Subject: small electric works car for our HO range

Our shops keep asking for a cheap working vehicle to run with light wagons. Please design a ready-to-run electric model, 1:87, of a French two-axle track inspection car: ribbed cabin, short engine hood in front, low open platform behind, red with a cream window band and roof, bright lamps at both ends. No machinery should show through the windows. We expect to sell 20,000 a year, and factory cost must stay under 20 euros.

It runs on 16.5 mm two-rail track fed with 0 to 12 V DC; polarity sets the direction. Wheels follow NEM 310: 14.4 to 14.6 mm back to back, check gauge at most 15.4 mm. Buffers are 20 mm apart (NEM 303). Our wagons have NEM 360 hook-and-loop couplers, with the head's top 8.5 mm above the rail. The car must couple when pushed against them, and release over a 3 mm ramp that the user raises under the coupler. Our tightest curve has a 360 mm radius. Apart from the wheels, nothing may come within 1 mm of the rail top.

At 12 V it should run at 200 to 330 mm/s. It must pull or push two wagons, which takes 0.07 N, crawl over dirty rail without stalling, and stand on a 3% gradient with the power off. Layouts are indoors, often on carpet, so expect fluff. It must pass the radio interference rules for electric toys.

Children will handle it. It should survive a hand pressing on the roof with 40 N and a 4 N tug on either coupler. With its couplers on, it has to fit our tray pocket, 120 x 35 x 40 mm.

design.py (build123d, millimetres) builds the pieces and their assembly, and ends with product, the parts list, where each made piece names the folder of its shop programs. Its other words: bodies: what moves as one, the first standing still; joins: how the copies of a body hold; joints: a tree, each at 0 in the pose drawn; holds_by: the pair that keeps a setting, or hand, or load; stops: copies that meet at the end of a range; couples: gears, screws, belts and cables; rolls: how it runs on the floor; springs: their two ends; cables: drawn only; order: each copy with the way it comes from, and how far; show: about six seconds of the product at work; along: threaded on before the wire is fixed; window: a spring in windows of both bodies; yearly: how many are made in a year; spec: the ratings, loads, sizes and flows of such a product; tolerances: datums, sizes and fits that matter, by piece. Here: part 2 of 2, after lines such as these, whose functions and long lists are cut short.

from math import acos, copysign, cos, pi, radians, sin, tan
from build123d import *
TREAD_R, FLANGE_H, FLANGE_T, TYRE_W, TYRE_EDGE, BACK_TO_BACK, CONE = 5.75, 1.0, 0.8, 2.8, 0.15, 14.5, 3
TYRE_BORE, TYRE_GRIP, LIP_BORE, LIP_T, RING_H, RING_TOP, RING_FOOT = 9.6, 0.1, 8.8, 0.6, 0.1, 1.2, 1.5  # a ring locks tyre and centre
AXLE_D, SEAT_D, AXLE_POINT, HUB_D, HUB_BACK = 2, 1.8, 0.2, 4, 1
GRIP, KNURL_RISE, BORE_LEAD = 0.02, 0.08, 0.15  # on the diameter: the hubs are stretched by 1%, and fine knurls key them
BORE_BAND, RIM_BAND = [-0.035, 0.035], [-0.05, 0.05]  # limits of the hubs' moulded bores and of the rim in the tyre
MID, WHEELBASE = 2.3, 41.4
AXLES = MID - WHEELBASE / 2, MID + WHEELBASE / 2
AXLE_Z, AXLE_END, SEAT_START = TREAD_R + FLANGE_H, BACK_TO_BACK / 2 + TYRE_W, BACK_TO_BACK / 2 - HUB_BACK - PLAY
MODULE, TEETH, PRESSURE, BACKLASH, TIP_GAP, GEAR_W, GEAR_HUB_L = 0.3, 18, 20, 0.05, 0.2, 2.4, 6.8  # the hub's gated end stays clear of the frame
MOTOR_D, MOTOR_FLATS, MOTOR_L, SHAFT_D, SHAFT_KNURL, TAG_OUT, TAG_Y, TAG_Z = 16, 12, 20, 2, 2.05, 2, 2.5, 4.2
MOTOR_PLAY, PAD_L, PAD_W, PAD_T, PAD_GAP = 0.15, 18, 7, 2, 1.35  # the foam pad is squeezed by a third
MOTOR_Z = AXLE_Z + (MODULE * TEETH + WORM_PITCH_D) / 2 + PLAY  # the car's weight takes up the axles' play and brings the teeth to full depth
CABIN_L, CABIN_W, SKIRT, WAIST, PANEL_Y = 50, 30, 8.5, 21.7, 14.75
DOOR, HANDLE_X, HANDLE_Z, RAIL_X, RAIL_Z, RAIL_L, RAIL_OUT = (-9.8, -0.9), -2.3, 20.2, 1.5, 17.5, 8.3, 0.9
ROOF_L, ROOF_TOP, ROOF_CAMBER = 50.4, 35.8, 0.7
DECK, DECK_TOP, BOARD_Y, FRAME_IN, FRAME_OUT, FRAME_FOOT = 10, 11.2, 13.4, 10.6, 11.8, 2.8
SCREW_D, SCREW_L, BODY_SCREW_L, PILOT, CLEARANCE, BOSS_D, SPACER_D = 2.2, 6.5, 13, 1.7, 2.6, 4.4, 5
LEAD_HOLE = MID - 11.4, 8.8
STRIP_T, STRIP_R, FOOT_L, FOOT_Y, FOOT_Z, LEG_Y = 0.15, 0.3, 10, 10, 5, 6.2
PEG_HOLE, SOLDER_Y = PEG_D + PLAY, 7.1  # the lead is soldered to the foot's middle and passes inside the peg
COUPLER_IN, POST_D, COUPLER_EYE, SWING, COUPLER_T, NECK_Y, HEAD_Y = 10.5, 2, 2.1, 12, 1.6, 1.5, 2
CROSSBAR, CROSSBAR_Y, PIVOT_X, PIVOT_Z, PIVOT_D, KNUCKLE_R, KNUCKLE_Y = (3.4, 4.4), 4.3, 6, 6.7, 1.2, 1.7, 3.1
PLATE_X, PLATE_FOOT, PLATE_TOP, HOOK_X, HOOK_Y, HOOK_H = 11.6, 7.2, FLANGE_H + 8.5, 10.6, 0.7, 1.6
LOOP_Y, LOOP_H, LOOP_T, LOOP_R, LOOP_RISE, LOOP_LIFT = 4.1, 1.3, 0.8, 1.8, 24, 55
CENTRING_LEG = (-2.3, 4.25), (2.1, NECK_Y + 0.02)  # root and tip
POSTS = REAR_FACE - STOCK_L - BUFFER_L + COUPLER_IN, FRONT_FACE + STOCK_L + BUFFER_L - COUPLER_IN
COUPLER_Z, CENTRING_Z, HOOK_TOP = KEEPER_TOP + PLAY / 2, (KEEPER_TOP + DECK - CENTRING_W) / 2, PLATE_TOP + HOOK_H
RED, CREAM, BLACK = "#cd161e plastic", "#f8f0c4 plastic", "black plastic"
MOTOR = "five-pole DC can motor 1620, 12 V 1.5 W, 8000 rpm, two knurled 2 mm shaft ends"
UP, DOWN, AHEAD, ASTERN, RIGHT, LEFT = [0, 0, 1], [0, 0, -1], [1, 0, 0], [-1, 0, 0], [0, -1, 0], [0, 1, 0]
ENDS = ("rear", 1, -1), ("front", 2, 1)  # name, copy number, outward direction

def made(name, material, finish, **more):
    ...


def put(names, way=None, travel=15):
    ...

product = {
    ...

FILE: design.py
    "pieces": {
        **made("Body", "ABS", RED), **made("Cab", "ABS", CREAM), **made("Glazing", "PS", "#c6c7c0 plastic"),
        **made("Louvre right", "ABS", CREAM), **made("Louvre left", "ABS", CREAM), **made("Buffer", "PA6", BLACK),
        **made("Head lamp", "ABS", "chrome"), **made("Tail lamp", "ABS", "chrome"),
        **made("Chassis", "ABS", BLACK, set=True), **made("Keeper", "ABS", BLACK), **made("Ballast", "zinc", "zinc"),
        **made("Tyre", "brass C360", "nickel"), **made("Wheel centre", "acetal (POM)", BLACK), **made("Axle", "stainless steel 304", "steel"),
        **made("Worm", "brass C360", "brass"), **made("Worm wheel", "acetal (POM)", "white plastic"),
        **made("Pickup", "phosphor bronze", "bronze", flexible=True), **made("Centring spring", "phosphor bronze", "bronze", flexible=True),
        **made("Coupler", "acetal (POM)", BLACK, set=True), **made("Coupler loop", "PA6", BLACK),
        "Motor": {"bought": MOTOR, "material": "steel", "finish": "zinc steel", "grams": 15},
        "Motor shaft": {"bought": MOTOR, "material": "steel", "finish": "steel", "grams": 1.2},
        "Capacitor": {"bought": "ceramic disc capacitor 10 nF 50 V, 5 mm pitch", "material": "ceramic", "finish": "#c8782d plastic", "grams": 0.2},
        "Motor pad": {"bought": f"self-adhesive foam pad {PAD_L} x {PAD_W} x {PAD_T}", "material": "foam", "finish": "black foam", "grams": 0.05},
        "Screw": {"bought": f"TAPPING {SCREW_D}x{SCREW_L}", "finish": "blackened steel"},
        "Body screw": {"bought": f"TAPPING {SCREW_D}x{BODY_SCREW_L}", "finish": "blackened steel"},
    },
    "bodies": {
        "frame": ["Chassis-1"],
        "rotor": ["Motor shaft-1", "Worm-1", "Worm-2"],
        **{f"{end} wheelset": [f"Axle-{n}", f"Worm wheel-{n}", *[f"{part}-{k}" for part in ("Wheel centre", "Tyre") for k in (2 * n - 1, 2 * n)]] for end, n, _ in ENDS},
        **{f"{end} coupler": [f"Coupler-{n}"] for end, n, _ in ENDS},
        **{f"{end} loop": [f"Coupler loop-{n}"] for end, n, _ in ENDS},
    },
    "joins": [
        *[[name, "Body-1", "glue"] for name in ("Cab-1", "Louvre right-1", "Louvre left-1")],  # solvent cement
        *[[f"{end} lamp-{n}", "Body-1", "glue"] for end in ("Head", "Tail") for n in (1, 2)],  # cyanoacrylate
        *[[f"Buffer-{k}", "Body-1", "glue"] for k in range(1, 5)],  # cyanoacrylate
        ["Glazing-1", "Cab-1", "glue"],  # clear acrylic adhesive
        ["Motor pad-1", "Ballast-1", "glue"],  # its own adhesive film
        ["Capacitor-1", "Motor-1", "solder"],  # soft solder
        *[["Chassis-1", f"Pickup-{n}", "stake"] for n in (1, 2)],  # two pegs each, with a hot tool
        *[[f"Worm-{n}", "Motor shaft-1", "press"] for n in (1, 2)],  # on a knurl
        *[[f"Worm wheel-{n}", f"Axle-{n}", "press"] for n in (1, 2)],  # on a knurl
        *[[f"Wheel centre-{k}", f"Axle-{(k + 1) // 2}", "press"] for k in range(1, 5)],  # on a knurl, against the spacing gauge
        *[[f"Tyre-{k}", f"Wheel centre-{k}", "press"] for k in range(1, 5)],  # pressed until the ring springs into its groove
    ],
    "tolerances": {
        "Wheel centre": {"features": [{"at": [(SEAT_D - GRIP) / 2, 0, TYRE_W / 2], "size": BORE_BAND},
                                      {"at": [(TYRE_BORE + TYRE_GRIP) / 2, 0, (RING_FOOT + TYRE_W) / 2], "size": RIM_BAND}]},
        "Worm wheel": {"features": [{"at": [(AXLE_D - GRIP) / 2, 0, 0], "size": BORE_BAND}]},
    },
    "joints": [
        {"name": "motor", "type": "hinge", "on": "frame", "moves": "rotor", "at": [MID, 0, MOTOR_Z], "axis": ASTERN},
        *[{"name": f"{end} axle", "type": "hinge", "on": "frame", "moves": f"{end} wheelset", "at": [AXLES[n - 1], 0, AXLE_Z], "axis": LEFT} for end, n, _ in ENDS],
        *[{"name": f"{end} swing", "type": "hinge", "on": "frame", "moves": f"{end} coupler", "at": [POSTS[n - 1], 0, PIVOT_Z], "axis": UP, "range": [-SWING, SWING]} for end, n, _ in ENDS],
        *[{"name": f"{end} lift", "type": "hinge", "on": f"{end} coupler", "moves": f"{end} loop", "at": [POSTS[n - 1] + way * PIVOT_X, 0, PIVOT_Z],
           "axis": [0, -way, 0], "range": [0, LOOP_LIFT], "holds_by": "hand"} for end, n, way in ENDS],  # a track ramp, a finger or the other coupler lifts it, and its weight drops it
    ],
    "stops": [
        *[{"joint": f"{end} swing", "at": at, "between": [f"Coupler-{n}", "Chassis-1"]} for end, n, _ in ENDS for at in (-SWING, SWING)],
        *[{"joint": f"{end} lift", "at": at, "between": [f"Coupler loop-{n}", f"Coupler-{n}"]} for end, n, _ in ENDS for at in (0, LOOP_LIFT)],
    ],
    # Whichever way a coupler swings, it takes one leg of its spring along, and the guide holds the other back
    "springs": [{"copy": f"Centring spring-{n}", "window": True, **{tip: [body, [POSTS[n - 1] + way * CENTRING_LEG[1][0], side * NECK_Y, z]]
                 for tip, body, side, z in (("from", "frame", -1, DECK - 1), ("to", f"{end} coupler", 1, PIVOT_Z))}} for end, n, way in ENDS],
    "couples": [{"follows": f"{end} axle", "drive": "motor", "ratio": 1 / TEETH, "between": [f"Worm wheel-{n}", f"Worm-{n}"]} for end, n, _ in ENDS],
    # Both axles drive, and the treads run on rails; off the track it stands on its flanges
    "rolls": {"along": AHEAD, "wheels": [["rear axle", "Tyre-1", "Tyre-2"], ["front axle", "Tyre-3", "Tyre-4"]], "driven_by": "rear axle"},
    # Each lead is soldered to its pickup before that is fitted, and to the motor before the shell goes on
    "cables": [{"d": 0.8, "finish": colour, "through": [
        *[["frame", [x, y * SOLDER_Y, FOOT_Z + STRIP_T + 0.4], ASTERN] for x in (MID, MID - FOOT_L / 2)],
        ["frame", [LEAD_HOLE[0], y * LEAD_HOLE[1], DECK], UP],
        ["frame", [LEAD_HOLE[0], y * LEAD_HOLE[1], MOTOR_Z], UP],
        ["frame", [MID - MOTOR_L / 2 - TAG_OUT, y * (TAG_Y + 0.9), MOTOR_Z + TAG_Z + 0.15], [0, -y, 0]]]} for y, colour in ((-1, "red plastic"), (1, BLACK))],
    "order": [
        {"group": "drive", "steps": [put("Motor-1, Motor shaft-1"), put("Worm-1", ASTERN), put("Worm-2", AHEAD), put("Capacitor-1", UP)]},
        *[{"group": f"wheel {k}", "steps": [put(f"Tyre-{k}"), put(f"Wheel centre-{k}", RIGHT if k % 2 else LEFT)]} for k in range(1, 5)],
        *[{"group": f"{end} wheelset", "steps": [put(f"Axle-{n}"), put(f"Worm wheel-{n}", LEFT, 20), put(f"@wheel {2 * n - 1}", RIGHT), put(f"@wheel {2 * n}", LEFT)]} for end, n, _ in ENDS],
        *[{"group": f"{end} coupler", "steps": [put(f"Coupler-{n}"), put(f"Coupler loop-{n}", UP)]} for end, n, _ in ENDS],  # the knuckle is then staked shut
        {"group": "weight", "steps": [put("Ballast-1"), put("Motor pad-1", DOWN, 20)]},
        {"group": "glazed cab", "steps": [put("Cab-1"), put("Glazing-1", DOWN, 20)]},
        {"group": "shell", "steps": [
            put("Body-1"), {"put": ["Louvre right-1"], "path": [[0, 3, 0], [0, 0, 15]]}, {"put": ["Louvre left-1"], "path": [[0, -3, 0], [0, 0, 15]]},
            put("Buffer-1, Buffer-2, Tail lamp-1, Tail lamp-2", ASTERN), put("Buffer-3, Buffer-4, Head lamp-1, Head lamp-2", AHEAD), put("@glazed cab", UP)]},
        put("Chassis-1"), put("Pickup-1, Pickup-2", DOWN), put("Centring spring-1, Centring spring-2", DOWN),
        *[put(f"@{end} {unit}", DOWN) for unit in ("wheelset", "coupler") for end, _, _ in ENDS],
        put("Keeper-1", DOWN), put("Screw-1, Screw-2", DOWN),
        put("@drive", UP), put("@weight", UP, 20), put("Screw-3, Screw-4", UP),
        put("@shell", UP, 30), put("Body screw-1, Body screw-2", DOWN, 20),
    ],
    "show": [
        {"move": {"motor": 2 * 360 * TEETH}, "seconds": 2, "steady": True},
        {"move": {"front lift": LOOP_LIFT, "rear lift": LOOP_LIFT}, "seconds": 0.6},
        {"move": {"front lift": 0, "rear lift": 0}, "seconds": 0.4},
        {"move": {"front swing": SWING, "rear swing": -SWING}, "seconds": 0.5},
        {"move": {"front swing": 0, "rear swing": 0}, "seconds": 0.5},
        {"move": {"motor": 0}, "seconds": 2, "steady": True},
    ],
    "spec": {  # the track's controller is supply, switch and cut-out; it feeds the motor by rails, tyres, fingers and leads
        "size": [None, 2 * (PANEL_Y + RAIL_OUT), ROOF_TOP], "grams": 60, "volts": 12, "watts": 1.5,
        # A hand on the roof, and a tug at each coupler
        "loads": [{"on": "Cab-1", "newtons": 50, "way": DOWN, "at": [0, 0, ROOF_TOP]},
                  *[{"on": f"Coupler-{n}", "newtons": 5, "way": [way, 0, 0], "at": [POSTS[n - 1] + way * HOOK_X, 0, HOOK_TOP]} for _, n, way in ENDS]],
        "work": [{"drive": "motor", "by": "motor", "out": "rear axle", "travel": 360 / TEETH, "newtons": 0.1 * TREAD_R, "rated": 0.8}],
    },
}
